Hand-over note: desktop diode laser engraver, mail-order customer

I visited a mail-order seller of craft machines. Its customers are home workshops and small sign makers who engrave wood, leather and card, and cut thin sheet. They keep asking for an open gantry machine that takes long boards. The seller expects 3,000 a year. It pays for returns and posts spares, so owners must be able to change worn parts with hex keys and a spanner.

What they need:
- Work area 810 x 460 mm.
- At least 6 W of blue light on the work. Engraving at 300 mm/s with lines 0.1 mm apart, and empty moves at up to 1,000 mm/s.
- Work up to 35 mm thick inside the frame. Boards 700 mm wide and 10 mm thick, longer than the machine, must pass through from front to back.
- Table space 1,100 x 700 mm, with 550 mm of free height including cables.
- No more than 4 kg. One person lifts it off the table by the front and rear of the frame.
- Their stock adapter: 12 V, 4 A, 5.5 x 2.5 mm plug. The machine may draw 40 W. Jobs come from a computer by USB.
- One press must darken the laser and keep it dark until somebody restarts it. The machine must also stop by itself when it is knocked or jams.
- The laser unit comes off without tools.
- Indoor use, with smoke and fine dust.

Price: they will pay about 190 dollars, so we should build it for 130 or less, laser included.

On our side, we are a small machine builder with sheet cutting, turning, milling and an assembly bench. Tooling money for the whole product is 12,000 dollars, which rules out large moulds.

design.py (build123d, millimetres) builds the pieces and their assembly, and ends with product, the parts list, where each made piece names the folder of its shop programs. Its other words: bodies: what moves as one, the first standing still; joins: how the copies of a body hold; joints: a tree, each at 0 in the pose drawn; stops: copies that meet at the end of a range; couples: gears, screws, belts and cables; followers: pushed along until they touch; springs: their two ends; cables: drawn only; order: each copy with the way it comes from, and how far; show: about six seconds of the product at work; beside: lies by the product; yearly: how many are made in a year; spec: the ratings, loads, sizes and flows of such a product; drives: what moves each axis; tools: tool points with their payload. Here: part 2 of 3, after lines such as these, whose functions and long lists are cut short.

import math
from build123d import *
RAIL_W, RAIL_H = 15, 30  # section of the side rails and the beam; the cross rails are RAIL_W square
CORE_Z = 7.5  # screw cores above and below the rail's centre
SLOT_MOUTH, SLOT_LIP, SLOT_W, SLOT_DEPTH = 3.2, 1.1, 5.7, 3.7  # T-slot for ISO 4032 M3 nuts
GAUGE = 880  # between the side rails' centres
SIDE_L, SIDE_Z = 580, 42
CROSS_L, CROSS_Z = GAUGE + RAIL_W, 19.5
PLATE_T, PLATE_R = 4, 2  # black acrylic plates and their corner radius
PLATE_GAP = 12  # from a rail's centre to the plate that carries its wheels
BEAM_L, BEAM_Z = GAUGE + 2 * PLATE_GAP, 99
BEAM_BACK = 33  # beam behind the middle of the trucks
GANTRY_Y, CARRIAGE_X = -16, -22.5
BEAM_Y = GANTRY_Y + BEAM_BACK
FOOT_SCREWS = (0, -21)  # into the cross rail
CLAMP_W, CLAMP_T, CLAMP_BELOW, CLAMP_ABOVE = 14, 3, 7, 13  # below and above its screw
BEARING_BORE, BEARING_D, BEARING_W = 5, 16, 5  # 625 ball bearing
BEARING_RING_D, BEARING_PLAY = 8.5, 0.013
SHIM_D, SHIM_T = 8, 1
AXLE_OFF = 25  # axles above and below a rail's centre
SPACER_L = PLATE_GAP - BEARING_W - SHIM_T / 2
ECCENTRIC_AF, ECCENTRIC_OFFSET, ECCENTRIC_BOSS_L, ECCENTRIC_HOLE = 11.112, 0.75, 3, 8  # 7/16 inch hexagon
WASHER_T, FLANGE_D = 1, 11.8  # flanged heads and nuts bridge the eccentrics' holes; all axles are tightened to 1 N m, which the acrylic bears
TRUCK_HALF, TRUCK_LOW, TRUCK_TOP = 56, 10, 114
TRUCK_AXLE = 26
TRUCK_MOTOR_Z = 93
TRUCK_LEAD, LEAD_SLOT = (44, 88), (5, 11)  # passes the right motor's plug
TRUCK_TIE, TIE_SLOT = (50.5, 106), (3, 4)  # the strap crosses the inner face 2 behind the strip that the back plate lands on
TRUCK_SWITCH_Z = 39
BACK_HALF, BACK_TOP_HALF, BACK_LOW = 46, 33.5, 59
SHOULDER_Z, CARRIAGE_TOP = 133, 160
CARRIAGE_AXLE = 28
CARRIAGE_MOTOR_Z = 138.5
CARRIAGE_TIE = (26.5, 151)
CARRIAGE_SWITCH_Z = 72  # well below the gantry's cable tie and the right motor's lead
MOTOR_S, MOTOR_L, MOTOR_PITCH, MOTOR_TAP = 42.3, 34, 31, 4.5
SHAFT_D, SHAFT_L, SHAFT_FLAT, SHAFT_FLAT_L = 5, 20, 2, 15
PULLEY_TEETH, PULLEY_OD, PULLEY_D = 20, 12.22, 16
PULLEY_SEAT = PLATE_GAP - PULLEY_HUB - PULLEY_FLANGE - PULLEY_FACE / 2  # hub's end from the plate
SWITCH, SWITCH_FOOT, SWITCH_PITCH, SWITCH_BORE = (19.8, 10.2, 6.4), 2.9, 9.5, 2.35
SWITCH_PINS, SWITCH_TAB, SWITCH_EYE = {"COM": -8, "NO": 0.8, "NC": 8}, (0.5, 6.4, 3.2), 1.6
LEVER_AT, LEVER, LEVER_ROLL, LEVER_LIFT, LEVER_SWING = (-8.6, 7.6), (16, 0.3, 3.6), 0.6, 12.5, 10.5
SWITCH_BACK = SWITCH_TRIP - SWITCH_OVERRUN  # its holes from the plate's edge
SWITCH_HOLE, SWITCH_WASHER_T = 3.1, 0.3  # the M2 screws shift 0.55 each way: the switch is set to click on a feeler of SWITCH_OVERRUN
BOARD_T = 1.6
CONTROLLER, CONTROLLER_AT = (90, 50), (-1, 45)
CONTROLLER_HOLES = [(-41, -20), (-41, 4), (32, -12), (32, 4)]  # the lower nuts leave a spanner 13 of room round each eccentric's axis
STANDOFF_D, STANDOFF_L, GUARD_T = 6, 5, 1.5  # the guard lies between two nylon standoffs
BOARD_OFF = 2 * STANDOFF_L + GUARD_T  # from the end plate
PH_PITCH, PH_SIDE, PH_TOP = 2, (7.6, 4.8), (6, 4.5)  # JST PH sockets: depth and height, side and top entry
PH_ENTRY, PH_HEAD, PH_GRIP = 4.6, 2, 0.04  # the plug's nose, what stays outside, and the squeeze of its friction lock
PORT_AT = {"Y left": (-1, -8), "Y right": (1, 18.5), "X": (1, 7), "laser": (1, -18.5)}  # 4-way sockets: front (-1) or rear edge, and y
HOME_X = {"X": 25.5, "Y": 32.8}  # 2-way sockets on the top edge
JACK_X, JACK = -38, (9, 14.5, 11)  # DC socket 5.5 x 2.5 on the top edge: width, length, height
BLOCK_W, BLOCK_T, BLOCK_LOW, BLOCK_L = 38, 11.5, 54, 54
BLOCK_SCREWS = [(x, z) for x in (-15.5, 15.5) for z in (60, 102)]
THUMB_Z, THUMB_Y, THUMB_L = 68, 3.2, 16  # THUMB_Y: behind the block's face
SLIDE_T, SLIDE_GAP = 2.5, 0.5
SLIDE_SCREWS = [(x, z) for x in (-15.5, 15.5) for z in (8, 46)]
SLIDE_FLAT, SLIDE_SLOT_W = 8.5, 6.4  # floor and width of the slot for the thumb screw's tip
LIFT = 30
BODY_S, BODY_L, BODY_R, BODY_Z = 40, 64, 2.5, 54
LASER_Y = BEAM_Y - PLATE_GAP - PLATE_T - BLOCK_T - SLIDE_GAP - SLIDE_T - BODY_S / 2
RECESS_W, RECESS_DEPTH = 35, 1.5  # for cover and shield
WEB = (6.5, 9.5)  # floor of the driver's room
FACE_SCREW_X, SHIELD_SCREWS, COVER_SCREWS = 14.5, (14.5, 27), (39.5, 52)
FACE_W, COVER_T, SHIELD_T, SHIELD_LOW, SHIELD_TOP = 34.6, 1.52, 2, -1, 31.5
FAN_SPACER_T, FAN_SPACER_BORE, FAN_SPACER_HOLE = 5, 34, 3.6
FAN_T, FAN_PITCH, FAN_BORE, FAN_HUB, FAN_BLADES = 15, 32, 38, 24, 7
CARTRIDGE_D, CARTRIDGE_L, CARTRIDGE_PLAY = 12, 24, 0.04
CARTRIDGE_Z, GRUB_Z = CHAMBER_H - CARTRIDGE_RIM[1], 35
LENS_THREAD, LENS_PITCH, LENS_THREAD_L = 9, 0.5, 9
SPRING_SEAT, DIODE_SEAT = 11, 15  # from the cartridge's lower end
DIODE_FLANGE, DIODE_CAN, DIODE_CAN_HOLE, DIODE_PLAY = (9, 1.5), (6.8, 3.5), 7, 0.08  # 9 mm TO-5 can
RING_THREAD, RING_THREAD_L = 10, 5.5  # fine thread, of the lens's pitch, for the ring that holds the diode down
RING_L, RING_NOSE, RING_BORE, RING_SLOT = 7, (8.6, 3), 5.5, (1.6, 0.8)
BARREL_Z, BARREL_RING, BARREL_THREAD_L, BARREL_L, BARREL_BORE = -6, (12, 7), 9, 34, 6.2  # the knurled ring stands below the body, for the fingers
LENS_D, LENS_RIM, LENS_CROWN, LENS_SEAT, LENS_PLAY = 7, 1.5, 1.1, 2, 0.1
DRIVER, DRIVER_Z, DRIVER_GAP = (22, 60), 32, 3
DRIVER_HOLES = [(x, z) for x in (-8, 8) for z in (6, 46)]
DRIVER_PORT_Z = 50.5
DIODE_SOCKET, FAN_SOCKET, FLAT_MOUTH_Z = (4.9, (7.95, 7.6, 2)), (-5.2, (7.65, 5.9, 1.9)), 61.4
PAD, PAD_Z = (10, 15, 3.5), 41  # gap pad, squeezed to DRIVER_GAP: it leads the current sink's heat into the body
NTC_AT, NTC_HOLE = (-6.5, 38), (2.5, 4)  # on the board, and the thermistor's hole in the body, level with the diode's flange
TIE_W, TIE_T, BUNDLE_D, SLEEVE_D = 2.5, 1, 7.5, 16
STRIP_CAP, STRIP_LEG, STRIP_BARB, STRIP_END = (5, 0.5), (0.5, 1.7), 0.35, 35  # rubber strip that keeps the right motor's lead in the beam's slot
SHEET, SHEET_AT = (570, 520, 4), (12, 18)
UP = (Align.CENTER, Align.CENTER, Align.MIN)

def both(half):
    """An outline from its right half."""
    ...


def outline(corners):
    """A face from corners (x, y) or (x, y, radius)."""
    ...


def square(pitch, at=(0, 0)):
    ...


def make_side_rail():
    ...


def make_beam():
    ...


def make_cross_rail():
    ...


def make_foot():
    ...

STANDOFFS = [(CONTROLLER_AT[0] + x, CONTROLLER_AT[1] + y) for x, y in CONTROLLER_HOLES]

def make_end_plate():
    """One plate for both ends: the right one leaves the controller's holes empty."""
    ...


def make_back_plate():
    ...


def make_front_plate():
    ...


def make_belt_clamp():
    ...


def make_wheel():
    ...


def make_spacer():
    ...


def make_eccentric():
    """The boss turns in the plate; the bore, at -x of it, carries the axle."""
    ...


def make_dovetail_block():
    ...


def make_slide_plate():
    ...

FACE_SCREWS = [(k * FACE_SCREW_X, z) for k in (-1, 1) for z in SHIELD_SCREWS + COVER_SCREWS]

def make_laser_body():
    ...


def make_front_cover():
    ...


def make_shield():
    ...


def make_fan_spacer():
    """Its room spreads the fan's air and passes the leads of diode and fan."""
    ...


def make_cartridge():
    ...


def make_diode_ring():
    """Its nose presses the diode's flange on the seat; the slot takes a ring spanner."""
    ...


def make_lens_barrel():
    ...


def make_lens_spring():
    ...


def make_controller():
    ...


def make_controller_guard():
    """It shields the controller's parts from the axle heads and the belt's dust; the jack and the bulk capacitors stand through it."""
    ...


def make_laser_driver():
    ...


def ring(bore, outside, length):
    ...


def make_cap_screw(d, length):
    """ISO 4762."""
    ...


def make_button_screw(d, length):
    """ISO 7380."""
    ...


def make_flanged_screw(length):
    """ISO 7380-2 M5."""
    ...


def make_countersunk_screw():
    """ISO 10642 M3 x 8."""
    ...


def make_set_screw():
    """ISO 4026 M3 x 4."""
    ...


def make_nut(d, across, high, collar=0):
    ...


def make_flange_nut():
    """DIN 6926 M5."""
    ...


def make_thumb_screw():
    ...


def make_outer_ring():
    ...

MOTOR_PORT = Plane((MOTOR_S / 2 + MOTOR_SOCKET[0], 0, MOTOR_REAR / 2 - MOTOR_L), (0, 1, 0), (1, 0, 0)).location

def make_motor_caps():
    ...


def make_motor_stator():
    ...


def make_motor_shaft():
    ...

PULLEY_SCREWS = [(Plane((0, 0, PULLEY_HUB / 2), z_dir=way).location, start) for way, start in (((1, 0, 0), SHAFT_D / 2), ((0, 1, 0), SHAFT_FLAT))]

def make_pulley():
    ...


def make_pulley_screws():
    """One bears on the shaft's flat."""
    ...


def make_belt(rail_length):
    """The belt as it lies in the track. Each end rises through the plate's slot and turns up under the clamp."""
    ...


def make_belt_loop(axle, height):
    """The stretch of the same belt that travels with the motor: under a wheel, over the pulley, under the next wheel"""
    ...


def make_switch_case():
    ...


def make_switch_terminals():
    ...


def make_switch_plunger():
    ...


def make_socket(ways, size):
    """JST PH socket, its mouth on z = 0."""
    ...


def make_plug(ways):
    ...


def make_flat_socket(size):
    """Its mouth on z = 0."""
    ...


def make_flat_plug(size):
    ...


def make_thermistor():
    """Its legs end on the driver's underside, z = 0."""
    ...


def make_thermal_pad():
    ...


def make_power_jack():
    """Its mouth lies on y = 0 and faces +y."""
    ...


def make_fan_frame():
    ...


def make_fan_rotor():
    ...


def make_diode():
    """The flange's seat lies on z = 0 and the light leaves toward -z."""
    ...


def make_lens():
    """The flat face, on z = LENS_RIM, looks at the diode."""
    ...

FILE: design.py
def make_cable_tie(reach):
    """Through a slot at x = 0, round the plate's edge at x = reach and round the bundle, which lies on the plate's face y = 0."""
    wall, r = TIE_SLOT[0] / 2, BUNDLE_D / 2
    middle = (wall + reach) / 2
    loop = [(wall, -PLATE_T), (reach, -PLATE_T), (reach, 0), (middle + r, r / 2, r / 2), (middle + r, 2 * r, r - 0.2), (middle - r, 2 * r, r - 0.2), (middle - r, r / 2, r / 2), (wall, 0)]
    with BuildPart() as tie:
        with BuildSketch():
            add(outline(loop))
            offset(amount=TIE_T)
            add(outline(loop), mode=Mode.SUBTRACT)
        extrude(amount=TIE_W / 2, both=True)
        with Locations((middle, BUNDLE_D + TIE_T + 1.3, 0)):
            Box(5, 3.6, 4.7)
    return tie.part


def make_slot_cover():
    """Along z; its cap lies on y = 0 and its barbs hook behind the slot's lips."""
    (wide, thick), (leg, deep), x = STRIP_CAP, STRIP_LEG, SLOT_MOUTH / 2
    half = [(wide / 2, thick), (wide / 2, 0), (x, 0), (x, -SLOT_LIP), (x + STRIP_BARB, -SLOT_LIP), (x - 0.2, -deep), (x - leg, -deep), (x - leg, 0)]
    with BuildPart() as strip:
        extrude(outline(both(half)), amount=BEAM_L / 2 - STRIP_END, both=True)
    return strip.part


def make_work_sheet():
    with BuildPart() as sheet:
        Box(*SHEET, align=UP)
    return sheet.part


# ---------------------------------------------------------------- Places
def frame_at(origin, x, z):
    return Plane(origin, x, z).location


FLIP = Rot(0, 180, 0)
# The inner faces of the three motor plates: y is the height over the table, z points at the rail.
LEFT = frame_at((-BEAM_L / 2, GANTRY_Y, 0), (0, 1, 0), (1, 0, 0))
RIGHT = frame_at((BEAM_L / 2, GANTRY_Y, 0), (0, -1, 0), (-1, 0, 0))
BACK = frame_at((CARRIAGE_X, BEAM_Y + PLATE_GAP, 0), (1, 0, 0), (0, -1, 0))
FRONT = BACK * Pos(0, 0, 2 * PLATE_GAP)
OUTSIDE = Pos(0, 0, -PLATE_T) * FLIP  # on a plate's far face
# Corners: front left, front right, rear left, rear right.
CORNERS = [(i, j) for j in (-1, 1) for i in (-1, 1)]
FOOT_FACES = [frame_at((i * GAUGE / 2, j * (SIDE_L / 2 + PLATE_T), 0), (-j, 0, 0), (0, j, 0)) for i, j in CORNERS]
FEET = [face * (Pos(0, 0, -PLATE_T) if i == -j else FLIP) for face, (i, j) in zip(FOOT_FACES, CORNERS)]
CROSS_SCREWS = [face * Pos(-i * j * x, CROSS_Z) for face, (i, j) in zip(FOOT_FACES, CORNERS) for x in FOOT_SCREWS]
RAIL_ENDS = [face * Pos(0, SIDE_Z) for face in FOOT_FACES] + [LEFT * Pos(BEAM_BACK, BEAM_Z) * OUTSIDE, RIGHT * Pos(-BEAM_BACK, BEAM_Z) * OUTSIDE]
# Axles: the left truck's, the right truck's and the carriage's, the upper ones first.
TRUCK_AXLES = [side * Pos(k * TRUCK_AXLE, SIDE_Z + up * AXLE_OFF) * Rot(0, 0, 90 - 90 * k) for side in (LEFT, RIGHT) for up in (1, -1) for k in (-1, 1)]
CARRIAGE_AXLES = [BACK * Pos(x, BEAM_Z + up * AXLE_OFF) for x, up in ((-CARRIAGE_AXLE, 1), (CARRIAGE_AXLE, 1), (0, -1))]
AXLES = TRUCK_AXLES + CARRIAGE_AXLES
LOWER = [2, 3, 6, 7, 10]
UPPER = [n for n in range(len(AXLES)) if n not in LOWER]
BEARINGS = [axle * Pos(0, 0, SPACER_L + k * (BEARING_W + SHIM_T)) for axle in AXLES for k in (0, 1)]
MOTORS = [place * Pos(0, 0, -PLATE_T) for place in (LEFT * Pos(0, TRUCK_MOTOR_Z), RIGHT * Pos(0, TRUCK_MOTOR_Z) * Rot(0, 0, 180), BACK * Pos(0, CARRIAGE_MOTOR_Z))]
PULLEYS = [motor * Pos(0, 0, PLATE_T + PULLEY_SEAT) for motor in MOTORS]
SWITCHES = [LEFT * Pos(TRUCK_HALF - SWITCH_BACK, TRUCK_SWITCH_Z) * OUTSIDE * Rot(0, 0, 90), BACK * Pos(SWITCH_BACK - BACK_HALF, CARRIAGE_SWITCH_Z) * OUTSIDE * Rot(0, 0, -90)]
SWITCH_SCREWS = [switch * Pos(k * SWITCH_PITCH / 2, 0) for switch in SWITCHES for k in (-1, 1)]
BOARD = LEFT * Pos(*CONTROLLER_AT, -PLATE_T - BOARD_OFF - BOARD_T)
PORTS = [BOARD * frame_at((k * CONTROLLER[0] / 2, y, BOARD_T + PH_SIDE[1] / 2), (0, k, 0), (k, 0, 0)) for k, y in PORT_AT.values()]
HOME_PORTS = [BOARD * frame_at((x, CONTROLLER[1] / 2, BOARD_T + PH_SIDE[1] / 2), (-1, 0, 0), (0, 1, 0)) for x in HOME_X.values()]
BLOCK = Pos(CARRIAGE_X, BEAM_Y - PLATE_GAP - PLATE_T, BLOCK_LOW)
THUMB = BLOCK * frame_at((SLIDE_FLAT + THUMB_L, THUMB_Y - BLOCK_T, THUMB_Z - BLOCK_LOW), (0, 1, 0), (1, 0, 0))
MODULE = Pos(CARRIAGE_X, LASER_Y, BODY_Z)
MODULE_FACE = MODULE * frame_at((0, RECESS_DEPTH - BODY_S / 2, 0), (1, 0, 0), (0, -1, 0))
MODULE_WEB = MODULE * frame_at((0, WEB[1], 0), (-1, 0, 0), (0, 1, 0))
LASER_PORT = MODULE_WEB * Pos(0, DRIVER_PORT_Z, DRIVER_GAP + BOARD_T + PH_TOP[0])
DIODE_PORT, FAN_PORT = [MODULE_WEB * frame_at((x, FLAT_MOUTH_Z, DRIVER_GAP - size[2] / 2), (1, 0, 0), (0, 1, 0)) for x, size in (DIODE_SOCKET, FAN_SOCKET)]
FAN = MODULE * Pos(0, 0, BODY_L + FAN_SPACER_T)
TIES = [LEFT * Pos(*TRUCK_TIE, -PLATE_T) * Rot(-90, 0, 0), BACK * Pos(*CARRIAGE_TIE, -PLATE_T) * Rot(-90, 0, 0)]

if __name__ == "__main__":
    foot, side_rail, cross_rail, end_plate, clamp = make_foot(), make_side_rail(), make_cross_rail(), make_end_plate(), make_belt_clamp()
    wheel, spacer, eccentric = make_wheel(), make_spacer(), make_eccentric()
    outer_ring, inner_ring, shim = make_outer_ring(), ring(BEARING_BORE, BEARING_RING_D, BEARING_W), ring(BEARING_BORE, SHIM_D, SHIM_T)
    washer, lock_nut, slot_nut, small_nut = ring(5.3, 10, WASHER_T), make_nut(5, 8, 4.7, 1.5), make_nut(3, 5.5, 2.4), make_nut(2, 4, 1.6)
    truck_bolt, carriage_bolt, rail_screw, clamp_screw = make_button_screw(5, 30), make_cap_screw(5, 40), make_cap_screw(5, 12), make_flanged_screw(16)
    lower_bolt, small_washer = make_flanged_screw(30), ring(2.2, 5, SWITCH_WASHER_T)
    m3x8, board_screw, fan_screw, slide_screw = make_cap_screw(3, 8), make_button_screw(3, 20), make_button_screw(3, 25), make_countersunk_screw()
    block_screw, face_screw, driver_screw, switch_screw = make_button_screw(3, 10), make_cap_screw(2.5, 6), make_cap_screw(2, 8), make_cap_screw(2, 14)
    caps, stator, shaft, pulley, pulley_screws = make_motor_caps(), make_motor_stator(), make_motor_shaft(), make_pulley(), make_pulley_screws()
    y_belt, y_loop = make_belt(SIDE_L), make_belt_loop(TRUCK_AXLE, TRUCK_MOTOR_Z - SIDE_Z)
    switch_case, plunger, standoff, sleeve = make_switch_case(), make_switch_plunger(), ring(3.2, STANDOFF_D, STANDOFF_L), ring(2.2, 4, DRIVER_GAP)
    socket4, socket2, plug6, plug4, plug2 = make_socket(4, PH_SIDE), make_socket(2, PH_SIDE), make_plug(6), make_plug(4), make_plug(2)
    assembly = Compound(children=[
        *[frame_at((i * GAUGE / 2, 0, SIDE_Z), (1, 0, 0), (0, -1, 0)) * side_rail for i in (-1, 1)],  # Side rail
        *[frame_at((0, j * (SIDE_L - RAIL_W) / 2, CROSS_Z), (0, 1, 0), (1, 0, 0)) * cross_rail for j in (-1, 1)],  # Cross rail
        *[place * foot for place in FEET],  # Foot
        *[place * m3x8 for place in CROSS_SCREWS],  # Foot screw
        *[place * Pos(0, 0, -PLATE_T - SLOT_LIP) * FLIP * slot_nut for place in CROSS_SCREWS],  # Slot nut
        *[end * Pos(0, -CORE_Z) * rail_screw for end in RAIL_ENDS],  # Rail screw
        *[end * Pos(0, CORE_Z) * clamp for end in RAIL_ENDS],  # Belt clamp
        *[end * Pos(0, CORE_Z, CLAMP_T) * clamp_screw for end in RAIL_ENDS],  # Clamp screw
        *[frame_at((i * GAUGE / 2, 0, SIDE_Z), (0, 1, 0), (1, 0, 0)) * y_belt for i in (-1, 1)],  # Y belt
        *[side * Pos(0, SIDE_Z, PLATE_GAP) * y_loop for side in (LEFT, RIGHT)],  # Y belt loop
        frame_at((0, BEAM_Y, BEAM_Z), (0, 1, 0), (1, 0, 0)) * make_beam(),  # Beam-1
        frame_at((0, BEAM_Y + RAIL_W / 2, BEAM_Z - CORE_Z), (0, 0, -1), (1, 0, 0)) * make_slot_cover(),  # Slot cover-1
        frame_at((0, BEAM_Y, BEAM_Z), (1, 0, 0), (0, -1, 0)) * make_belt(BEAM_L),  # X belt-1
        BACK * Pos(0, BEAM_Z, PLATE_GAP) * make_belt_loop(CARRIAGE_AXLE, CARRIAGE_MOTOR_Z - BEAM_Z),  # X belt loop-1
        *[LEFT * Pos(0, 0, z) * end_plate for z in (-PLATE_T, BEAM_L)],  # End plate
        BACK * Pos(0, 0, -PLATE_T) * make_back_plate(),  # Back plate-1
        FRONT * make_front_plate(),  # Front plate-1
        *[axle * Pos(0, 0, PLATE_GAP) * wheel for axle in AXLES],  # Wheel
        *[place * outer_ring for place in BEARINGS],  # Bearing outer ring
        *[place * inner_ring for place in BEARINGS],  # Bearing inner ring
        *[axle * Pos(0, 0, SPACER_L + BEARING_W) * shim for axle in AXLES],  # Shim
        *[AXLES[n] * spacer for n in UPPER],  # Spacer
        *[axle * Pos(0, 0, 2 * PLATE_GAP) * FLIP * spacer for axle in CARRIAGE_AXLES],  # Spacer
        *[AXLES[n] * Pos(ECCENTRIC_OFFSET, 0) * eccentric for n in LOWER],  # Eccentric
        *[AXLES[n] * OUTSIDE * washer for n in UPPER],  # Washer
        *[AXLES[n] * OUTSIDE * Pos(0, 0, WASHER_T) * truck_bolt for n in UPPER[:4]],  # Truck bolt
        *[AXLES[n] * OUTSIDE * lower_bolt for n in LOWER[:4]],  # Lower truck bolt
        *[axle * Pos(0, 0, 2 * PLATE_GAP + PLATE_T) * carriage_bolt for axle in CARRIAGE_AXLES[:2]],  # Carriage bolt
        CARRIAGE_AXLES[2] * Pos(0, 0, 2 * PLATE_GAP + PLATE_T) * make_flanged_screw(40),  # Lower carriage bolt-1
        *[axle * Pos(0, 0, 2 * PLATE_GAP - SPACER_L) * lock_nut for axle in TRUCK_AXLES],  # Lock nut
        *[axle * OUTSIDE * Pos(0, 0, WASHER_T) * lock_nut for axle in CARRIAGE_AXLES[:2]],  # Lock nut
        CARRIAGE_AXLES[2] * OUTSIDE * make_flange_nut(),  # Flange nut-1
        *[motor * caps for motor in MOTORS],  # Motor caps
        *[motor * stator for motor in MOTORS],  # Motor stator
        *[motor * shaft for motor in MOTORS],  # Motor shaft
        *[motor * Pos(x, y, PLATE_T) * m3x8 for motor in MOTORS for x, y in square(MOTOR_PITCH)],  # Motor screw
        *[motor * MOTOR_PORT * plug6 for motor in MOTORS],  # Motor plug
        *[place * pulley for place in PULLEYS],  # Pulley
        *[place * pulley_screws for place in PULLEYS],  # Pulley set screws
        *[place * switch_case for place in SWITCHES],  # Home switch
        *[place * plunger for place in SWITCHES],  # Switch plunger
        *[place * make_switch_terminals() for place in SWITCHES],  # Switch terminals
        *[place * Pos(0, 0, SWITCH[2]) * switch_screw for place in SWITCH_SCREWS],  # Switch screw
        *[place * OUTSIDE * small_washer for place in SWITCH_SCREWS],  # Switch washer
        *[place * OUTSIDE * Pos(0, 0, SWITCH_WASHER_T) * small_nut for place in SWITCH_SCREWS],  # Switch nut
        *[BOARD * Pos(*at, BOARD_T + z) * standoff for z in (0, STANDOFF_L + GUARD_T) for at in CONTROLLER_HOLES],  # Standoff
        BOARD * Pos(0, 0, BOARD_T + STANDOFF_L) * make_controller_guard(),  # Controller guard-1
        *[LEFT * Pos(*at) * slot_nut for at in STANDOFFS],  # Controller nut
        BOARD * make_controller(),  # Controller-1
        *[BOARD * Pos(*at) * FLIP * board_screw for at in CONTROLLER_HOLES],  # Controller screw
        BOARD * Pos(JACK_X, CONTROLLER[1] / 2, BOARD_T) * make_power_jack(),  # Power jack-1
        *[port * socket4 for port in PORTS],  # Four-way socket
        *[port * socket2 for port in HOME_PORTS],  # Two-way socket
        *[port * plug4 for port in (*PORTS, LASER_PORT)],  # Four-way plug
        *[port * plug2 for port in HOME_PORTS],  # Two-way plug
        TIES[0] * make_cable_tie(TRUCK_HALF - TRUCK_TIE[0]),  # Gantry cable tie-1
        TIES[1] * make_cable_tie(BACK_TOP_HALF - CARRIAGE_TIE[0]),  # Carriage cable tie-1
        BLOCK * make_dovetail_block(),  # Dovetail block-1
        *[FRONT * Pos(*at) * FLIP * block_screw for at in BLOCK_SCREWS],  # Block screw
        THUMB * make_thumb_screw(),  # Thumb screw-1
        MODULE * make_laser_body(),  # Laser body-1
        MODULE * Pos(0, BODY_S / 2) * make_slide_plate(),  # Slide plate-1
        *[MODULE * Location((x, BODY_S / 2 + SLIDE_T, z), (-90, 0, 0)) * slide_screw for x, z in SLIDE_SCREWS],  # Slide screw
        MODULE_FACE * make_front_cover(),  # Front cover-1
        MODULE_FACE * make_shield(),  # Shield-1
        *[MODULE_FACE * Pos(x, z, COVER_T if z in COVER_SCREWS else SHIELD_T) * face_screw for x, z in FACE_SCREWS],  # Face screw
        MODULE * Pos(0, 0, BODY_L) * make_fan_spacer(),  # Fan spacer-1
        FAN * make_fan_frame(),  # Fan frame-1
        FAN * make_fan_rotor(),  # Fan rotor-1
        *[FAN * Pos(x, y, FAN_T - 1) * fan_screw for x, y in square(FAN_PITCH)],  # Fan screw
        MODULE * Pos(0, 0, CARTRIDGE_Z) * make_cartridge(),  # Diode cartridge-1
        MODULE * Pos(0, 0, CARTRIDGE_Z + DIODE_SEAT) * make_diode(),  # Laser diode-1
        MODULE * Pos(0, 0, CARTRIDGE_Z + DIODE_SEAT + DIODE_FLANGE[1]) * make_diode_ring(),  # Diode ring-1
        MODULE * Location((0, -(CARTRIDGE_D - CARTRIDGE_PLAY) / 2 - 4, GRUB_Z), (90, 0, 0)) * make_set_screw(),  # Cartridge screw-1
        MODULE * Pos(0, 0, BARREL_Z) * make_lens_barrel(),  # Lens barrel-1
        MODULE * Pos(0, 0, BARREL_Z + BARREL_L - LENS_SEAT) * make_lens(),  # Lens-1
        MODULE * Pos(0, 0, BARREL_Z + BARREL_L) * make_lens_spring(),  # Lens spring-1
        MODULE_WEB * Pos(0, DRIVER_Z, DRIVER_GAP) * make_laser_driver(),  # Laser driver-1
        *[MODULE_WEB * Pos(*at) * sleeve for at in DRIVER_HOLES],  # Driver spacer
        *[MODULE_WEB * Pos(*at, DRIVER_GAP + BOARD_T) * driver_screw for at in DRIVER_HOLES],  # Driver screw
        LASER_PORT * make_socket(4, PH_TOP),  # Laser socket-1
        DIODE_PORT * make_flat_socket(DIODE_SOCKET[1]),  # Diode socket-1
        DIODE_PORT * make_flat_plug(DIODE_SOCKET[1]),  # Diode plug-1
        FAN_PORT * make_flat_socket(FAN_SOCKET[1]),  # Fan socket-1
        FAN_PORT * make_flat_plug(FAN_SOCKET[1]),  # Fan plug-1
        MODULE_WEB * Pos(*NTC_AT, DRIVER_GAP) * make_thermistor(),  # Thermistor-1
        MODULE_WEB * Pos(0, PAD_Z) * make_thermal_pad(),  # Thermal pad-1
        Pos(*SHEET_AT) * make_work_sheet(),  # Work sheet-1
    ])


# ---------------------------------------------------------------- Product
def copies(name, *numbers):
    """Names of copies: first and last number, or one number."""
    return [f"{name}-{n}" for n in range(numbers[0], numbers[-1] + 1)]


def spot(place, x=0, y=0, z=0):
    return [round(v, 3) for v in (place * Pos(x, y, z)).position]


def way(place, x=0, y=0, z=1):
    return [round(b - a, 3) for a, b in zip(spot(place), spot(place, x, y, z))]


def thread(male, d, pitch, start, end):
    return {"male": male, "d": d, "pitch": pitch, "from": list(start), "to": list(end)}


def made(folder, material, finish, **more):
    return {"folder": folder, "material": material, "finish": finish, **more}


def bought(name, material, finish, grams, **more):
    return {"bought": name, "material": material, "finish": finish, "grams": grams, **more}


def steel(name, finish="stainless steel"):
    return {"bought": name, "finish": finish}


def put(names, direction=None, travel=20, **more):
    step = {"put": [names] if isinstance(names, str) else names, **more}
    return {**step, "from": list(direction), "travel": travel} if direction else step


ALU, BLACK, ACRYLIC = "aluminium 6063-T6", "black anodised", "#141414 plastic"
MOTOR = "NEMA 17 stepper motor, 42 x 34, D shaft 5 x 20, 0.26 N m, 1.3 A"
PULLEY = "timing pulley GT2, 20 teeth, 6 mm belt, bore 5"
Y_BELT, X_BELT = "timing belt GT2, 6 wide, open, 680 long", "timing belt GT2, 6 wide, open, 985 long"
HOME = "subminiature microswitch with lever, 20 x 10, 5 A, solder"
COOLER = "axial fan 40 x 40 x 15 with brushless motor, 12 V 1.4 W, ball bearings, 10600 rpm"
PIECES = {
    "Side rail": made("side_rail", ALU, BLACK),
    "Cross rail": made("cross_rail", ALU, BLACK),
    "Beam": made("beam", ALU, BLACK),
    "Foot": made("foot", "acrylic", ACRYLIC),
    "End plate": made("end_plate", "acrylic", ACRYLIC),
    "Back plate": made("back_plate", "acrylic", ACRYLIC),
    "Front plate": made("front_plate", "acrylic", ACRYLIC),
    "Belt clamp": made("belt_clamp", "PA6-GF30", "black plastic"),
    "Wheel": made("wheel", "acetal (POM)", "black plastic"),
    "Spacer": made("spacer", "aluminium 6061-T6", "aluminium"),
    "Eccentric": made("eccentric", "free-cutting steel 11SMnPb30", "nickel"),
    "Dovetail block": made("dovetail_block", ALU, BLACK),
    "Slide plate": made("slide_plate", ALU, BLACK),
    "Laser body": made("laser_body", ALU, "aluminium"),
    "Front cover": made("front_cover", "aluminium 5052-H32", "aluminium"),
    "Shield": made("shield", "acrylic", "#b01c20 plastic"),
    "Fan spacer": made("fan_spacer", "acrylic", "#8c1420 plastic"),
    "Diode cartridge": made("cartridge", "brass C360", "brass", threads=[thread(False, LENS_THREAD, LENS_PITCH, (0, 0, 0), (0, 0, LENS_THREAD_L)),
                                                                         thread(False, RING_THREAD, LENS_PITCH, (0, 0, CARTRIDGE_L), (0, 0, CARTRIDGE_L - RING_THREAD_L))]),
    "Diode ring": made("diode_ring", "brass C360", "brass", threads=[thread(True, RING_THREAD, LENS_PITCH, (0, 0, RING_NOSE[1]), (0, 0, RING_L))]),
    "Lens barrel": made("lens_barrel", "brass C360", "brass", threads=[thread(True, LENS_THREAD, LENS_PITCH, (0, 0, BARREL_L - BARREL_THREAD_L), (0, 0, BARREL_L))]),
    "Lens spring": made("lens_spring", "stainless steel 304", "stainless steel"),
    "Controller": made("controller", "FR4", "black plastic"),
    "Controller guard": made("controller_guard", "acrylic", "#8a8a86 plastic"),
    "Laser driver": made("laser_driver", "FR4", "black plastic"),
    "Motor caps": bought(MOTOR, "die-cast aluminium", "black paint", 53, threads=[thread(False, 3, 0.5, (x, y, 0), (x, y, -MOTOR_TAP)) for x, y in square(MOTOR_PITCH)]),
    "Motor stator": bought(MOTOR, "laminated steel", "#2a2a2c paint", 163),
    "Motor shaft": bought(MOTOR, "stainless steel 303", "ground steel", 4),
    "Pulley": bought(PULLEY, "aluminium 6061", "aluminium", 6, threads=[thread(False, 3, 0.5, spot(p, z=SHAFT_D / 2), spot(p, z=PULLEY_D / 2)) for p, _ in PULLEY_SCREWS]),
    "Pulley set screws": bought(PULLEY, "steel 45H", "black steel", 0.45, threads=[thread(True, 3, 0.5, spot(p, z=s), spot(p, z=s + 5)) for p, s in PULLEY_SCREWS]),
    "Y belt": bought(Y_BELT, "rubber", "black rubber", 4.3, flexible=True),
    "Y belt loop": bought(Y_BELT, "rubber", "black rubber", 0.7, flexible=True),
    "X belt": bought(X_BELT, "rubber", "black rubber", 6.7, flexible=True),
    "X belt loop": bought(X_BELT, "rubber", "black rubber", 0.6, flexible=True),
    "Bearing outer ring": steel("BEARING 625", "steel"),
    "Bearing inner ring": steel("BEARING 625", "steel"),
    "Shim": bought("precision shim 5 x 8 x 1", "steel", "steel", 0.24),
    "Washer": steel("ISO7089 M5"),
    "Lock nut": steel("ISO7040 M5"),
    "Flange nut": bought("nylon-insert flange nut M5, DIN 6926", "stainless steel 304", "stainless steel", 2.3, threads=[thread(False, 5, 0.8, (0, 0, 0), (0, 0, 7.1))]),
    "Truck bolt": steel("ISO7380 M5x30"),
    "Carriage bolt": steel("ISO4762 M5x40"),
    "Lower truck bolt": bought("flanged button head screw M5 x 30, ISO 7380-2", "stainless steel 304", "stainless steel", 5.9, threads=[thread(True, 5, 0.8, (0, 0, 0), (0, 0, -30))]),
    "Lower carriage bolt": bought("flanged button head screw M5 x 40, ISO 7380-2", "stainless steel 304", "stainless steel", 7.4, threads=[thread(True, 5, 0.8, (0, 0, 0), (0, 0, -40))]),
    "Rail screw": steel("ISO4762 M5x12"),
    "Clamp screw": bought("flanged button head screw M5 x 16, ISO 7380-2", "stainless steel 304", "stainless steel", 3.7, threads=[thread(True, 5, 0.8, (0, 0, 0), (0, 0, -16))]),
    "Foot screw": steel("ISO4762 M3x8"),
    "Slot nut": steel("ISO4032 M3"),
    "Motor screw": steel("ISO4762 M3x8"),
    "Controller screw": steel("ISO7380 M3x20"),
    "Controller nut": steel("ISO4032 M3"),
    "Block screw": steel("ISO7380 M3x10"),
    "Slide screw": steel("ISO10642 M3x8"),
    "Face screw": steel("ISO4762 M2.5x6"),
    "Fan screw": steel("ISO7380 M3x25"),
    "Cartridge screw": steel("ISO4026 M3x4"),
    "Driver screw": steel("ISO4762 M2x8"),
    "Switch screw": steel("ISO4762 M2x14"),
    "Switch washer": steel("ISO7089 M2"),
    "Switch nut": steel("ISO4032 M2"),
    "Thumb screw": bought("knurled thumb screw M4 x 16, low, head 16 x 3.5", "stainless steel 303", "stainless steel", 6.7, threads=[thread(True, 4, 0.7, (0, 0, 0), (0, 0, -THUMB_L))]),
    "Standoff": bought("round spacer M3 x 5, bore 3.2, outside 6, nylon", "pa6", "natural white nylon", 0.12),
    "Driver spacer": bought("round spacer M2 x 3, bore 2.2, outside 4, nylon", "pa6", "natural white nylon", 0.03),
    "Home switch": bought(HOME, "pbt", "black plastic", 1.3),
    "Switch terminals": bought(HOME, "brass", "silver-plated", 0.28),
    "Switch plunger": bought(HOME, "stainless steel 301", "stainless steel", 0.15),
    "Power jack": bought("DC power jack DC-005 for a 5.5 x 2.5 plug, 24 V 5 A", "pbt", "black plastic", 1.8),
    "Four-way socket": bought("JST PH socket S4B-PH-K, 4 pins, 2 A", "pa66", "white plastic", 0.3),
    "Two-way socket": bought("JST PH socket S2B-PH-K, 2 pins, 2 A", "pa66", "white plastic", 0.2),
    "Laser socket": bought("JST PH socket B4B-PH-K, 4 pins, 2 A", "pa66", "white plastic", 0.25),
    "Motor plug": bought("JST PH plug PHR-6 with crimped contacts", "pa66", "white plastic", 0.3),
    "Four-way plug": bought("JST PH plug PHR-4 with crimped contacts", "pa66", "white plastic", 0.25),
    "Two-way plug": bought("JST PH plug PHR-2 with crimped contacts", "pa66", "white plastic", 0.12),
    "Diode socket": bought("Molex Pico-Lock socket 205338-0002, 2 pins at 2.0, 6.5 A", "pa66", "black plastic", 0.15),
    "Diode plug": bought("Molex Pico-Lock plug, 2 ways at 2.0, with crimped contacts", "pa66", "black plastic", 0.1),
    "Fan socket": bought("Molex PanelMate socket 53780-0270, 2 pins at 1.25, 1 A", "pa66", "white plastic", 0.1),
    "Fan plug": bought("Molex PanelMate plug 51146-0200 with crimped contacts", "pa66", "white plastic", 0.07),
    "Thermistor": bought("NTC thermistor MF52, 10 k, B 3950, bead on two legs", "epoxy", "black plastic", 0.05),
    "Thermal pad": bought("soft thermal gap pad 10 x 15 x 3.5, 3 W/mK, insulating, tacky", "silicone", "grey rubber", 1.4),
    "Slot cover": bought("cover strip for a 3.2 mm T-slot, cut to length", "rubber EPDM", "black rubber", 4.5),
    "Gantry cable tie": bought("cable tie 2.5 x 100, nylon, 80 N", "pa66", "black plastic", 0.3, flexible=True),
    "Carriage cable tie": bought("cable tie 2.5 x 100, nylon, 80 N", "pa66", "black plastic", 0.3, flexible=True),
    "Fan frame": bought(COOLER, "pbt, glass-filled", "black plastic", 13),
    "Fan rotor": bought(COOLER, "pbt, glass-filled", "#303032 plastic", 9),
    "Laser diode": bought("laser diode 450 nm, 7.5 W optical, 4.2 V 4.2 A, 9 mm TO-5 can", "copper", "gold", 1.5),
    "Lens": bought("coated aspheric glass lens 7 mm, f 8 mm", "glass", "clear glass", 0.2),
    "Work sheet": bought("fibreboard sheet 570 x 520 x 4", "MDF", "#e6c283 paint", 830, prop=True),
}

CARRIERS = ["gantry"] * len(TRUCK_AXLES) + ["carriage"] * len(CARRIAGE_AXLES)
TRACKS = ["Side rail-1"] * 4 + ["Side rail-2"] * 4 + ["Beam-1"] * 3
DRIVES = [("left rotor", "gantry", "y", 1, "Y belt loop-1"), ("right rotor", "gantry", "y", -1, "Y belt loop-2"), ("x rotor", "carriage", "x", 1, "X belt loop-1")]
BODIES = {
    "frame": ["Side rail-1"],
    "gantry": ["Beam-1", "X belt-1", "Controller-1", "Power jack-1", "Gantry cable tie-1", "Home switch-1", "Switch terminals-1",
               *copies("End plate", 1, 2), *copies("Y belt loop", 1, 2), *copies("Rail screw", 5, 6), *copies("Belt clamp", 5, 6), *copies("Clamp screw", 5, 6),
               *copies("Bearing inner ring", 1, 16), *copies("Shim", 1, 8), *copies("Spacer", 1, 4), *copies("Eccentric", 1, 4), *copies("Washer", 1, 4),
               *copies("Truck bolt", 1, 4), *copies("Lower truck bolt", 1, 4), *copies("Switch washer", 1, 2), "Slot cover-1",
               *copies("Lock nut", 1, 8), *copies("Motor caps", 1, 2), *copies("Motor stator", 1, 2), *copies("Motor screw", 1, 8),
               *copies("Motor plug", 1, 2), *copies("Switch screw", 1, 2), *copies("Switch nut", 1, 2), *copies("Standoff", 1, 8), *copies("Controller nut", 1, 4), "Controller guard-1",
               *copies("Controller screw", 1, 4), *copies("Four-way socket", 1, 4), *copies("Two-way socket", 1, 2), *copies("Four-way plug", 1, 4), *copies("Two-way plug", 1, 2)],
    "carriage": ["Back plate-1", "Front plate-1", "X belt loop-1", "Eccentric-5", "Lower carriage bolt-1", "Motor caps-3", "Motor stator-3", "Motor plug-3", "Home switch-2", "Switch terminals-2",
                 "Carriage cable tie-1", "Dovetail block-1", *copies("Bearing inner ring", 17, 22), *copies("Shim", 9, 11), *copies("Spacer", 5, 9), *copies("Washer", 5, 6), "Flange nut-1", *copies("Switch washer", 3, 4),
                 *copies("Carriage bolt", 1, 2), *copies("Lock nut", 9, 10), *copies("Motor screw", 9, 12), *copies("Switch screw", 3, 4), *copies("Switch nut", 3, 4), *copies("Block screw", 1, 4)],
    "module": ["Laser body-1", "Slide plate-1", "Front cover-1", "Shield-1", "Fan spacer-1", "Fan frame-1", "Diode cartridge-1", "Laser diode-1", "Diode ring-1", "Cartridge screw-1", "Lens spring-1",
               "Laser driver-1", "Laser socket-1", "Four-way plug-5", *copies("Slide screw", 1, 4), *copies("Face screw", 1, 8), *copies("Fan screw", 1, 4),
               *copies("Driver spacer", 1, 4), *copies("Driver screw", 1, 4), "Diode socket-1", "Diode plug-1", "Fan socket-1", "Fan plug-1", "Thermistor-1", "Thermal pad-1"],
    "thumb screw": ["Thumb screw-1"],
    "lens": ["Lens barrel-1", "Lens-1"],
    "fan": ["Fan rotor-1"],
    "y plunger": ["Switch plunger-1"],
    "x plunger": ["Switch plunger-2"],
    **{d[0]: [f"Motor shaft-{n}", f"Pulley-{n}", f"Pulley set screws-{n}"] for n, d in enumerate(DRIVES, 1)},
    **{f"wheel {n}": [f"Wheel-{n}", *copies("Bearing outer ring", 2 * n - 1, 2 * n)] for n in range(1, len(AXLES) + 1)},
}

Y_END, X_END = SIDE_L / 2 - TRUCK_HALF, BEAM_L / 2 - BACK_HALF
Y_RANGE, X_RANGE = [-Y_END - GANTRY_Y, Y_END - GANTRY_Y], [-X_END - CARRIAGE_X, X_END - CARRIAGE_X]

JOINTS = [
    {"name": "y", "type": "slide", "on": "frame", "moves": "gantry", "at": [0, GANTRY_Y, SIDE_Z], "axis": [0, 1, 0], "range": Y_RANGE},
    {"name": "x", "type": "slide", "on": "gantry", "moves": "carriage", "at": [CARRIAGE_X, BEAM_Y, BEAM_Z], "axis": [1, 0, 0], "range": X_RANGE},
    # Half a turn frees the slide; six turns take the tip out of its slot, and the module lifts out.
    {"name": "clamp", "type": "screw", "on": "carriage", "moves": "thumb screw", "at": spot(THUMB), "axis": way(THUMB), "pitch": 0.7, "range": [0, 5400], "comes_out": True},
    {"name": "height", "type": "slide", "on": "carriage", "moves": "module", "at": spot(MODULE, 0, BODY_S / 2 + SLIDE_T, BODY_L / 2), "axis": [0, 0, 1], "range": [-LIFT, 0],
     "after": {"clamp": 180}, "holds_by": ["Thumb screw-1", "Slide plate-1"]},
    # Focus from 35 to 135 below the lens. It has no stops: further out the barrel comes off for cleaning, further in it closes the spring
    {"name": "focus", "type": "screw", "on": "module", "moves": "lens", "at": spot(MODULE, z=CARTRIDGE_Z), "axis": [0, 0, 1], "pitch": LENS_PITCH, "range": [-1080, 360],
     "holds_by": ["Lens spring-1", "Lens barrel-1"]},
    {"name": "fan", "type": "hinge", "on": "module", "moves": "fan", "at": spot(FAN), "axis": [0, 0, 1]},
    *[{"name": f"{axis} home", "type": "hinge", "on": on, "moves": f"{axis} plunger", "at": spot(place, *LEVER_AT, SWITCH[2] / 2), "axis": way(place, 0, 0, -1), "range": [0, LEVER_SWING]}
      for axis, on, place in zip("yx", ("gantry", "carriage"), SWITCHES)],
    *[{"name": d[0], "type": "hinge", "on": d[1], "moves": d[0], "at": spot(motor), "axis": way(motor)} for d, motor in zip(DRIVES, MOTORS)],
    *[{"name": f"wheel {n}", "type": "hinge", "on": on, "moves": f"wheel {n}", "at": spot(axle, z=PLATE_GAP), "axis": way(axle)} for n, (axle, on) in enumerate(zip(AXLES, CARRIERS), 1)],
]


def neg(v):
    return [-c for c in v]


def wheel_steps(n):
    out = way(AXLES[n - 1])
    bearing = [[f"Bearing outer ring-{k}", f"Bearing inner ring-{k}"] for k in (2 * n - 1, 2 * n)]
    return {"group": f"wheel set {n}", "steps": [put(f"Wheel-{n}"), put(bearing[0], neg(out)), put(f"Shim-{n}", out), put(bearing[1], out)]}


def stand_off(n):
    return f"Eccentric-{LOWER.index(n - 1) + 1}" if n - 1 in LOWER else f"Spacer-{UPPER.index(n - 1) + 1}"


def motor_steps(n):
    inward = way(MOTORS[n - 1])
    return [put([f"Motor caps-{n}", f"Motor stator-{n}", f"Motor shaft-{n}"], neg(inward), 40), put(copies("Motor screw", 4 * n - 3, 4 * n), inward),
            put([f"Pulley-{n}", f"Pulley set screws-{n}"], inward, 30)]


def switch_steps(n):
    out = way(SWITCHES[n - 1])
    return [put([f"Home switch-{n}", f"Switch terminals-{n}", f"Switch plunger-{n}"], out), put(copies("Switch screw", 2 * n - 1, 2 * n), out),
            *[put(copies(name, 2 * n - 1, 2 * n), neg(out)) for name in ("Switch washer", "Switch nut")]]


def truck_steps(n):
    inward, axles = way((LEFT, RIGHT)[n - 1]), range(4 * n - 3, 4 * n + 1)
    return [*motor_steps(n), put(copies("Washer", 2 * n - 1, 2 * n), neg(inward)), put([*copies("Truck bolt", 2 * n - 1, 2 * n), *copies("Lower truck bolt", 2 * n - 1, 2 * n)], neg(inward), 40),
            put([stand_off(k) for k in axles], inward, 35), *[step for k in axles for step in (wheel_steps(k), put(f"@wheel set {k}", inward, 35))],
            put([f"Lock nut-{k}" for k in axles], inward)]


def cross_steps(n):
    out = [0, 2 * n - 3, 0]
    return [{"group": f"cross frame {n}", "steps": [put(f"Cross rail-{n}"), *[put(f"Slot nut-{4 * n - k}", [i, 0, 0], 40) for k, i in ((2, -1), (3, -1), (0, 1), (1, 1))],
                                                    put(copies("Foot", 2 * n - 1, 2 * n), out), put(copies("Foot screw", 4 * n - 3, 4 * n), out)]},
            put(f"@cross frame {n}", out, 40), put(copies("Rail screw", 2 * n - 1, 2 * n), out)]


def belt_steps(belt, loop, ends):
    return [put([belt, loop], in_place="threaded"), *[put(f"{name}-{n}", way(RAIL_ENDS[n - 1]), 25) for n in ends for name in ("Belt clamp", "Clamp screw")]]


TO_LEFT, TO_RIGHT, TO_FRONT, TO_REAR, TO_TOP, TO_TABLE = [-1, 0, 0], [1, 0, 0], [0, -1, 0], [0, 1, 0], [0, 0, 1], [0, 0, -1]
ORDER = [
    put("Beam-1"), put("Slot cover-1", TO_REAR),
    {"group": "carriage set", "steps": [
        put("Front plate-1"), put("Dovetail block-1", TO_FRONT), put(copies("Block screw", 1, 4), TO_REAR),
        put([*copies("Carriage bolt", 1, 2), "Lower carriage bolt-1"], TO_FRONT, 50), put(copies("Spacer", 7, 9), TO_REAR, 45),
        *[step for k in (9, 10, 11) for step in (wheel_steps(k), put(f"@wheel set {k}", TO_REAR, 40))], put([stand_off(k) for k in (9, 10, 11)], TO_REAR, 30),
        {"group": "motor plate", "steps": [put("Back plate-1"), *motor_steps(3), *switch_steps(2)]}, put("@motor plate", TO_REAR, 40),
        put(copies("Washer", 5, 6), TO_REAR), put([*copies("Lock nut", 9, 10), "Flange nut-1"], TO_REAR)]},
    put("@carriage set", TO_RIGHT, BEAM_L / 2 + 80),
    {"group": "left truck", "steps": [
        put("End plate-1"), *switch_steps(1), *truck_steps(1),
        {"group": "controller set", "steps": [
            put("Controller-1"), put(["Power jack-1", *copies("Four-way socket", 1, 4), *copies("Two-way socket", 1, 2)], TO_RIGHT), put(copies("Controller screw", 1, 4), TO_LEFT, 25),
            put(copies("Standoff", 1, 4), TO_RIGHT), put("Controller guard-1", TO_RIGHT), put(copies("Standoff", 5, 8), TO_RIGHT)]},
        put("@controller set", TO_LEFT, 40), put(copies("Controller nut", 1, 4), TO_RIGHT)]},
    put("@left truck", TO_LEFT, 40), put("Rail screw-5", TO_LEFT),
    {"group": "right truck", "steps": [put("End plate-2"), *truck_steps(2)]}, put("@right truck", TO_RIGHT, 40), put("Rail screw-6", TO_RIGHT),
    *belt_steps("X belt-1", "X belt loop-1", (5, 6)),
    put(copies("Side rail", 1, 2), TO_FRONT, SIDE_L), *cross_steps(1), *cross_steps(2),
    *belt_steps("Y belt-1", "Y belt loop-1", (1, 3)), *belt_steps("Y belt-2", "Y belt loop-2", (2, 4)),
    {"group": "laser module", "steps": [
        put("Laser body-1"),
        {"group": "cartridge set", "steps": [
            put("Diode cartridge-1"), put("Laser diode-1", TO_TOP), put("Diode ring-1", TO_TOP), put("Lens spring-1", TO_TABLE),
            {"group": "lens set", "steps": [put("Lens barrel-1"), put("Lens-1", TO_TOP)]}, put("@lens set", TO_TABLE)]},
        put("@cartridge set", TO_TABLE, 55), put("Cartridge screw-1", TO_FRONT), put("Thermal pad-1", TO_REAR), put(copies("Driver spacer", 1, 4), TO_REAR),
        {"group": "driver set", "steps": [put("Laser driver-1"), put(["Diode socket-1", "Fan socket-1", "Thermistor-1"], TO_FRONT), put("Laser socket-1", TO_REAR)]},
        put("@driver set", TO_REAR), put(copies("Driver screw", 1, 4), TO_REAR), put("Diode plug-1", TO_TOP),
        put("Slide plate-1", TO_REAR), put(copies("Slide screw", 1, 4), TO_REAR), put("Front cover-1", TO_FRONT), put("Shield-1", TO_FRONT), put(copies("Face screw", 1, 8), TO_FRONT),
        put("Fan spacer-1", TO_TOP), put("Fan plug-1", TO_TOP), put(["Fan frame-1", "Fan rotor-1"], TO_TOP), put(copies("Fan screw", 1, 4), TO_TOP, 30), put("Four-way plug-5", TO_REAR)]},
    put("@laser module", TO_TOP, 120), put("Thumb screw-1", TO_RIGHT),
    put("Four-way plug-1", TO_FRONT), put(copies("Four-way plug", 2, 4), TO_REAR), put(copies("Two-way plug", 1, 2), TO_TOP, 10),
    put(copies("Motor plug", 1, 2), TO_REAR), put("Motor plug-3", TO_RIGHT),
    put(["Gantry cable tie-1", "Carriage cable tie-1"], in_place="tied"),
    put("Work sheet-1", TO_FRONT, 600),
]


def cable(d, finish, *stretches):
    """stretches: (body, [(point, direction), ...])"""
    return {"d": d, "finish": finish, "through": [[body, [round(v, 2) for v in at], list(heading)] for body, points in stretches for at, heading in points]}


def from_plug(port, across=0):
    return spot(port, across, 0, PH_HEAD), way(port)


def to_plug(port, across=0):
    return spot(port, across, 0, PH_HEAD), neg(way(port))


def to_switch(place, pin):
    return spot(place, SWITCH_PINS[pin], -SWITCH_FOOT - SWITCH_TAB[1], SWITCH[2] / 2), way(place, 0, 1, 0)


def shifted(points, by):
    return [([a + b for a, b in zip(at, by)], heading) for at, heading in points]


def on_truck(out, along, z):
    """A place outside the left end plate."""
    return spot(LEFT, along, z, -PLATE_T - out)


def on_carriage(x, y, z):
    return [CARRIAGE_X + x, BEAM_Y + y, z]


def in_module(points):
    return [(spot(MODULE, *at), heading) for at, heading in points]


TIE_AT = [on_truck(BUNDLE_D / 2, (TRUCK_TIE[0] + TIE_SLOT[0] / 2 + TRUCK_HALF) / 2, TRUCK_TIE[1]),
          on_carriage((CARRIAGE_TIE[0] + TIE_SLOT[0] / 2 + BACK_TOP_HALF) / 2, PLATE_GAP + PLATE_T + BUNDLE_D / 2, CARRIAGE_TIE[1])]
# The arch leans forward; the sleeve is 990 long, 100 more than the far end of the beam asks.
ARCH_RISE = [(on_truck(4, 53, 123), TO_TOP), (on_truck(-16, -4, 238), (0.21, -0.62, 0.76)), (on_truck(-101, -140, 398), (0.65, -0.43, 0.63))]
ARCH_FALL = [(on_carriage(-203, -200, 470), (0.96, 0.26, 0.1)), (on_carriage(-92, -116, 423), (0.53, 0.64, -0.55)), (on_carriage(-20, -12, 294), (0.34, 0.46, -0.82)), (on_carriage(23, 21, 204), (0.3, 0.05, -0.95))]
SLEEVE_END = (on_carriage(29.5, 20, 168), TO_TABLE)
GAP_X = BOARD_OFF - PH_SIDE[1] / 2  # the plugs' middle, outside the left end plate
BEAM_SLOT = (BEAM_Y + RAIL_W / 2 - SLOT_DEPTH + 1.4, BEAM_Z - CORE_Z)
LEAD_Y = GANTRY_Y + TRUCK_LEAD[0] - 1
LEAD_D, PAIR_D, WIRE_D, THIN_D = 2.4, 1.6, 1.3, 0.9  # four wires, two wires, one wire for power, one for a signal


def laser_wire(n):
    """One of the four wires of the red flat lead."""
    k, pin = (n - 1.5) * WIRE_D, (n - 1.5) * PH_PITCH
    rise = [from_plug(PORTS[3], pin), (on_truck(GAP_X + 2.5, 61 - k, 44), TO_TOP), (on_truck(GAP_X + 2, 60 - k, 78), TO_TOP), *shifted([(TIE_AT[0], TO_TOP), *ARCH_RISE], (-1.4, -k, 0))]
    loop = [*shifted([(on_carriage(31, 19, 194), (0.55, -0.25, -0.8)), (on_carriage(50, 8, 173), (0.55, -0.42, -0.72))], (0.8 * k, 0, 0.6 * k)),
            *shifted([(on_carriage(59, -8, 153), (-0.2, -0.8, -0.55)), (on_carriage(38, -21, 146), (-1, -0.1, -0.08))], (0.2 * k, -0.5 * k, -0.8 * k))]
    drop = [([-0.6 * k + 12 + CARRIAGE_X, BEAM_Y - 22.5, 143 + 0.8 * k], (-0.9, 0, -0.4)), (on_carriage(-k, -22.6, 126), TO_TABLE),
            (on_carriage(-pin, -22.6, BODY_Z + DRIVER_PORT_Z + 6), TO_TABLE), to_plug(LASER_PORT, pin)]
    return cable(WIRE_D, "#e8404a plastic", ("gantry", rise), ("carriage", [*shifted(ARCH_FALL[:-1], (k, 0, 0)), *loop]), ("module", drop))


# Supply: an outside adapter gives 12 V, 4 A to the power jack. On the controller: fuse F1 (4 A) and Q1, which blocks a reversed plug, then the 12 V rail, 3.1 A at most; U1 makes 3.3 V, 0.5 A from it.
# Left Y motor: driver U5, 0.9 A a phase, socket J3, two pairs round the motor. Right Y motor: U6, J4, along the beam's rear slot. X motor: U7, J5, through the sleeve.
# Laser: 12 V at 1.9 A through its own fuse F2 (2.5 A) and the switch Q4, ground, PWM and temperature from J6, red lead through the sleeve.
# The laser's own driver feeds the diode (4.1 A, constant current, socket J2) and the fan (0.12 A, socket J3), and carries the thermistor that stands in the heat sink.
# Home switches: COM and NC to the inputs J7 (X, through the sleeve) and J8 (Y), so that a broken wire reads as tripped.
# USB: socket J2, through the TVS array U9 to the bridge U3; the board takes no power from it.
# Gyroscope U4: halts the job at a knock, or when a blocked truck skews the gantry.
# Stop key SW2: clears the latch U8, as does a supply above 14.5 V; that disables the three drivers, clamps the PWM line and cuts the laser's 12 V until the start key SW1 is pressed.
CABLES = [
    cable(SLEEVE_D, "#202020 fabric", ("gantry", ARCH_RISE), ("carriage", [*ARCH_FALL, SLEEVE_END])),
    # Its ends are drawn down and tied to the plates, so that no plug takes a pull.
    cable(BUNDLE_D, "#202020 fabric", ("gantry", [*shifted([(TIE_AT[0], TO_TOP)], (0, 0, -4)), ARCH_RISE[0]])),
    cable(BUNDLE_D, "#202020 fabric", ("carriage", [SLEEVE_END, (TIE_AT[1], TO_TABLE), *shifted([(TIE_AT[1], TO_TABLE)], (0, 0, -4))])),
    cable((BUNDLE_D + SLEEVE_D) / 2, "#202020 fabric", ("gantry", [(on_truck(4, 53.5, 116), TO_TOP), ARCH_RISE[0]])),
    cable((BUNDLE_D + SLEEVE_D) / 2, "#202020 fabric", ("carriage", [SLEEVE_END, (on_carriage(30, 20, CARRIAGE_TOP + 1), TO_TABLE)])),
    *[cable(PAIR_D, "black plastic", ("gantry", [from_plug(MOTORS[0] * MOTOR_PORT, k * PH_PITCH), (on_truck(38.5, 35, 95 + 2 * k), (-1, 0, 0)), (on_truck(47 + k, 20, 84 + 3 * k), (0, -0.4, -1)),
                                                 (on_truck(34, 10 - 4 * k, 63 - 4 * k), (0.9, -0.3, -0.4)), (on_truck(17.5, -16, 53 + 2 * k), (0.1, -1, -0.15)), (on_truck(16.5, -48, 50 + 2 * k), TO_FRONT),
                                                 (on_truck(13, -55.5, 43.5 + 2 * k), (0.47, 0, -0.88)), to_plug(PORTS[0], -k * PH_PITCH)])) for k in (-1, 1)],
    cable(LEAD_D, "black plastic", ("gantry", [from_plug(PORTS[1]), (on_truck(GAP_X + 1, 57, 74.5), TO_TOP), (on_truck(GAP_X - 1, 46, 87), (0.55, -0.7, 0.3)), ([-BEAM_L / 2 - PLATE_T, LEAD_Y, TRUCK_LEAD[1] + 1], TO_RIGHT),
                                               ([-BEAM_L / 2 + 6, LEAD_Y - 0.5, BEAM_SLOT[1]], (1, -0.15, 0)), ([-BEAM_L / 2 + 30, *BEAM_SLOT], TO_RIGHT), ([BEAM_L / 2 - 30, *BEAM_SLOT], TO_RIGHT),
                                               ([BEAM_L / 2 - 6, LEAD_Y - 0.5, BEAM_SLOT[1]], (1, 0.15, 0)), ([BEAM_L / 2 + PLATE_T, LEAD_Y, TRUCK_LEAD[1] + 2], TO_RIGHT),
                                               ([BEAM_L / 2 + 24, GANTRY_Y + 46, 98], (0.85, 0.2, 0.48)), ([BEAM_L / 2 + 45, GANTRY_Y + 50, 106], (0.85, -0.5, 0)),
                                               ([BEAM_L / 2 + 42, GANTRY_Y + 39, 99], (-0.6, -0.65, -0.45)), to_plug(MOTORS[1] * MOTOR_PORT)])),
    cable(LEAD_D, "black plastic", ("gantry", [from_plug(PORTS[2]), (on_truck(GAP_X - 2.5, 57, 63), TO_TOP), *shifted([(TIE_AT[0], TO_TOP), *ARCH_RISE], (1.2, 1.2, 0))]),
          ("carriage", [*shifted([*ARCH_FALL, SLEEVE_END, (TIE_AT[1], TO_TABLE)], (1, 1, 0)), (on_carriage(39, 26, 130), (0.7, 0.6, -0.3)), (on_carriage(45, 40, 133), (-0.3, 0.8, 0.5)), to_plug(MOTORS[2] * MOTOR_PORT)])),
    *[laser_wire(n) for n in range(4)],
    *[cable(THIN_D, "black plastic", ("gantry", [from_plug(HOME_PORTS[0], 2 * k - 1), (on_truck(GAP_X - k, 39, 86), (0.1, 0.9, 0.4)), *shifted([(TIE_AT[0], TO_TOP), *ARCH_RISE], (1.4, -1 - k, 0))]),
            ("carriage", [*shifted([*ARCH_FALL, SLEEVE_END, (TIE_AT[1], TO_TABLE)], (-1 - k, -1.2, 0)), (on_carriage(37 + k, 19, 124), TO_TABLE), (on_carriage(16, 19, 100 - k), (-0.85, 0, -0.5)),
                          to_switch(SWITCHES[1], pin)])) for k, pin in enumerate(("COM", "NC"))],
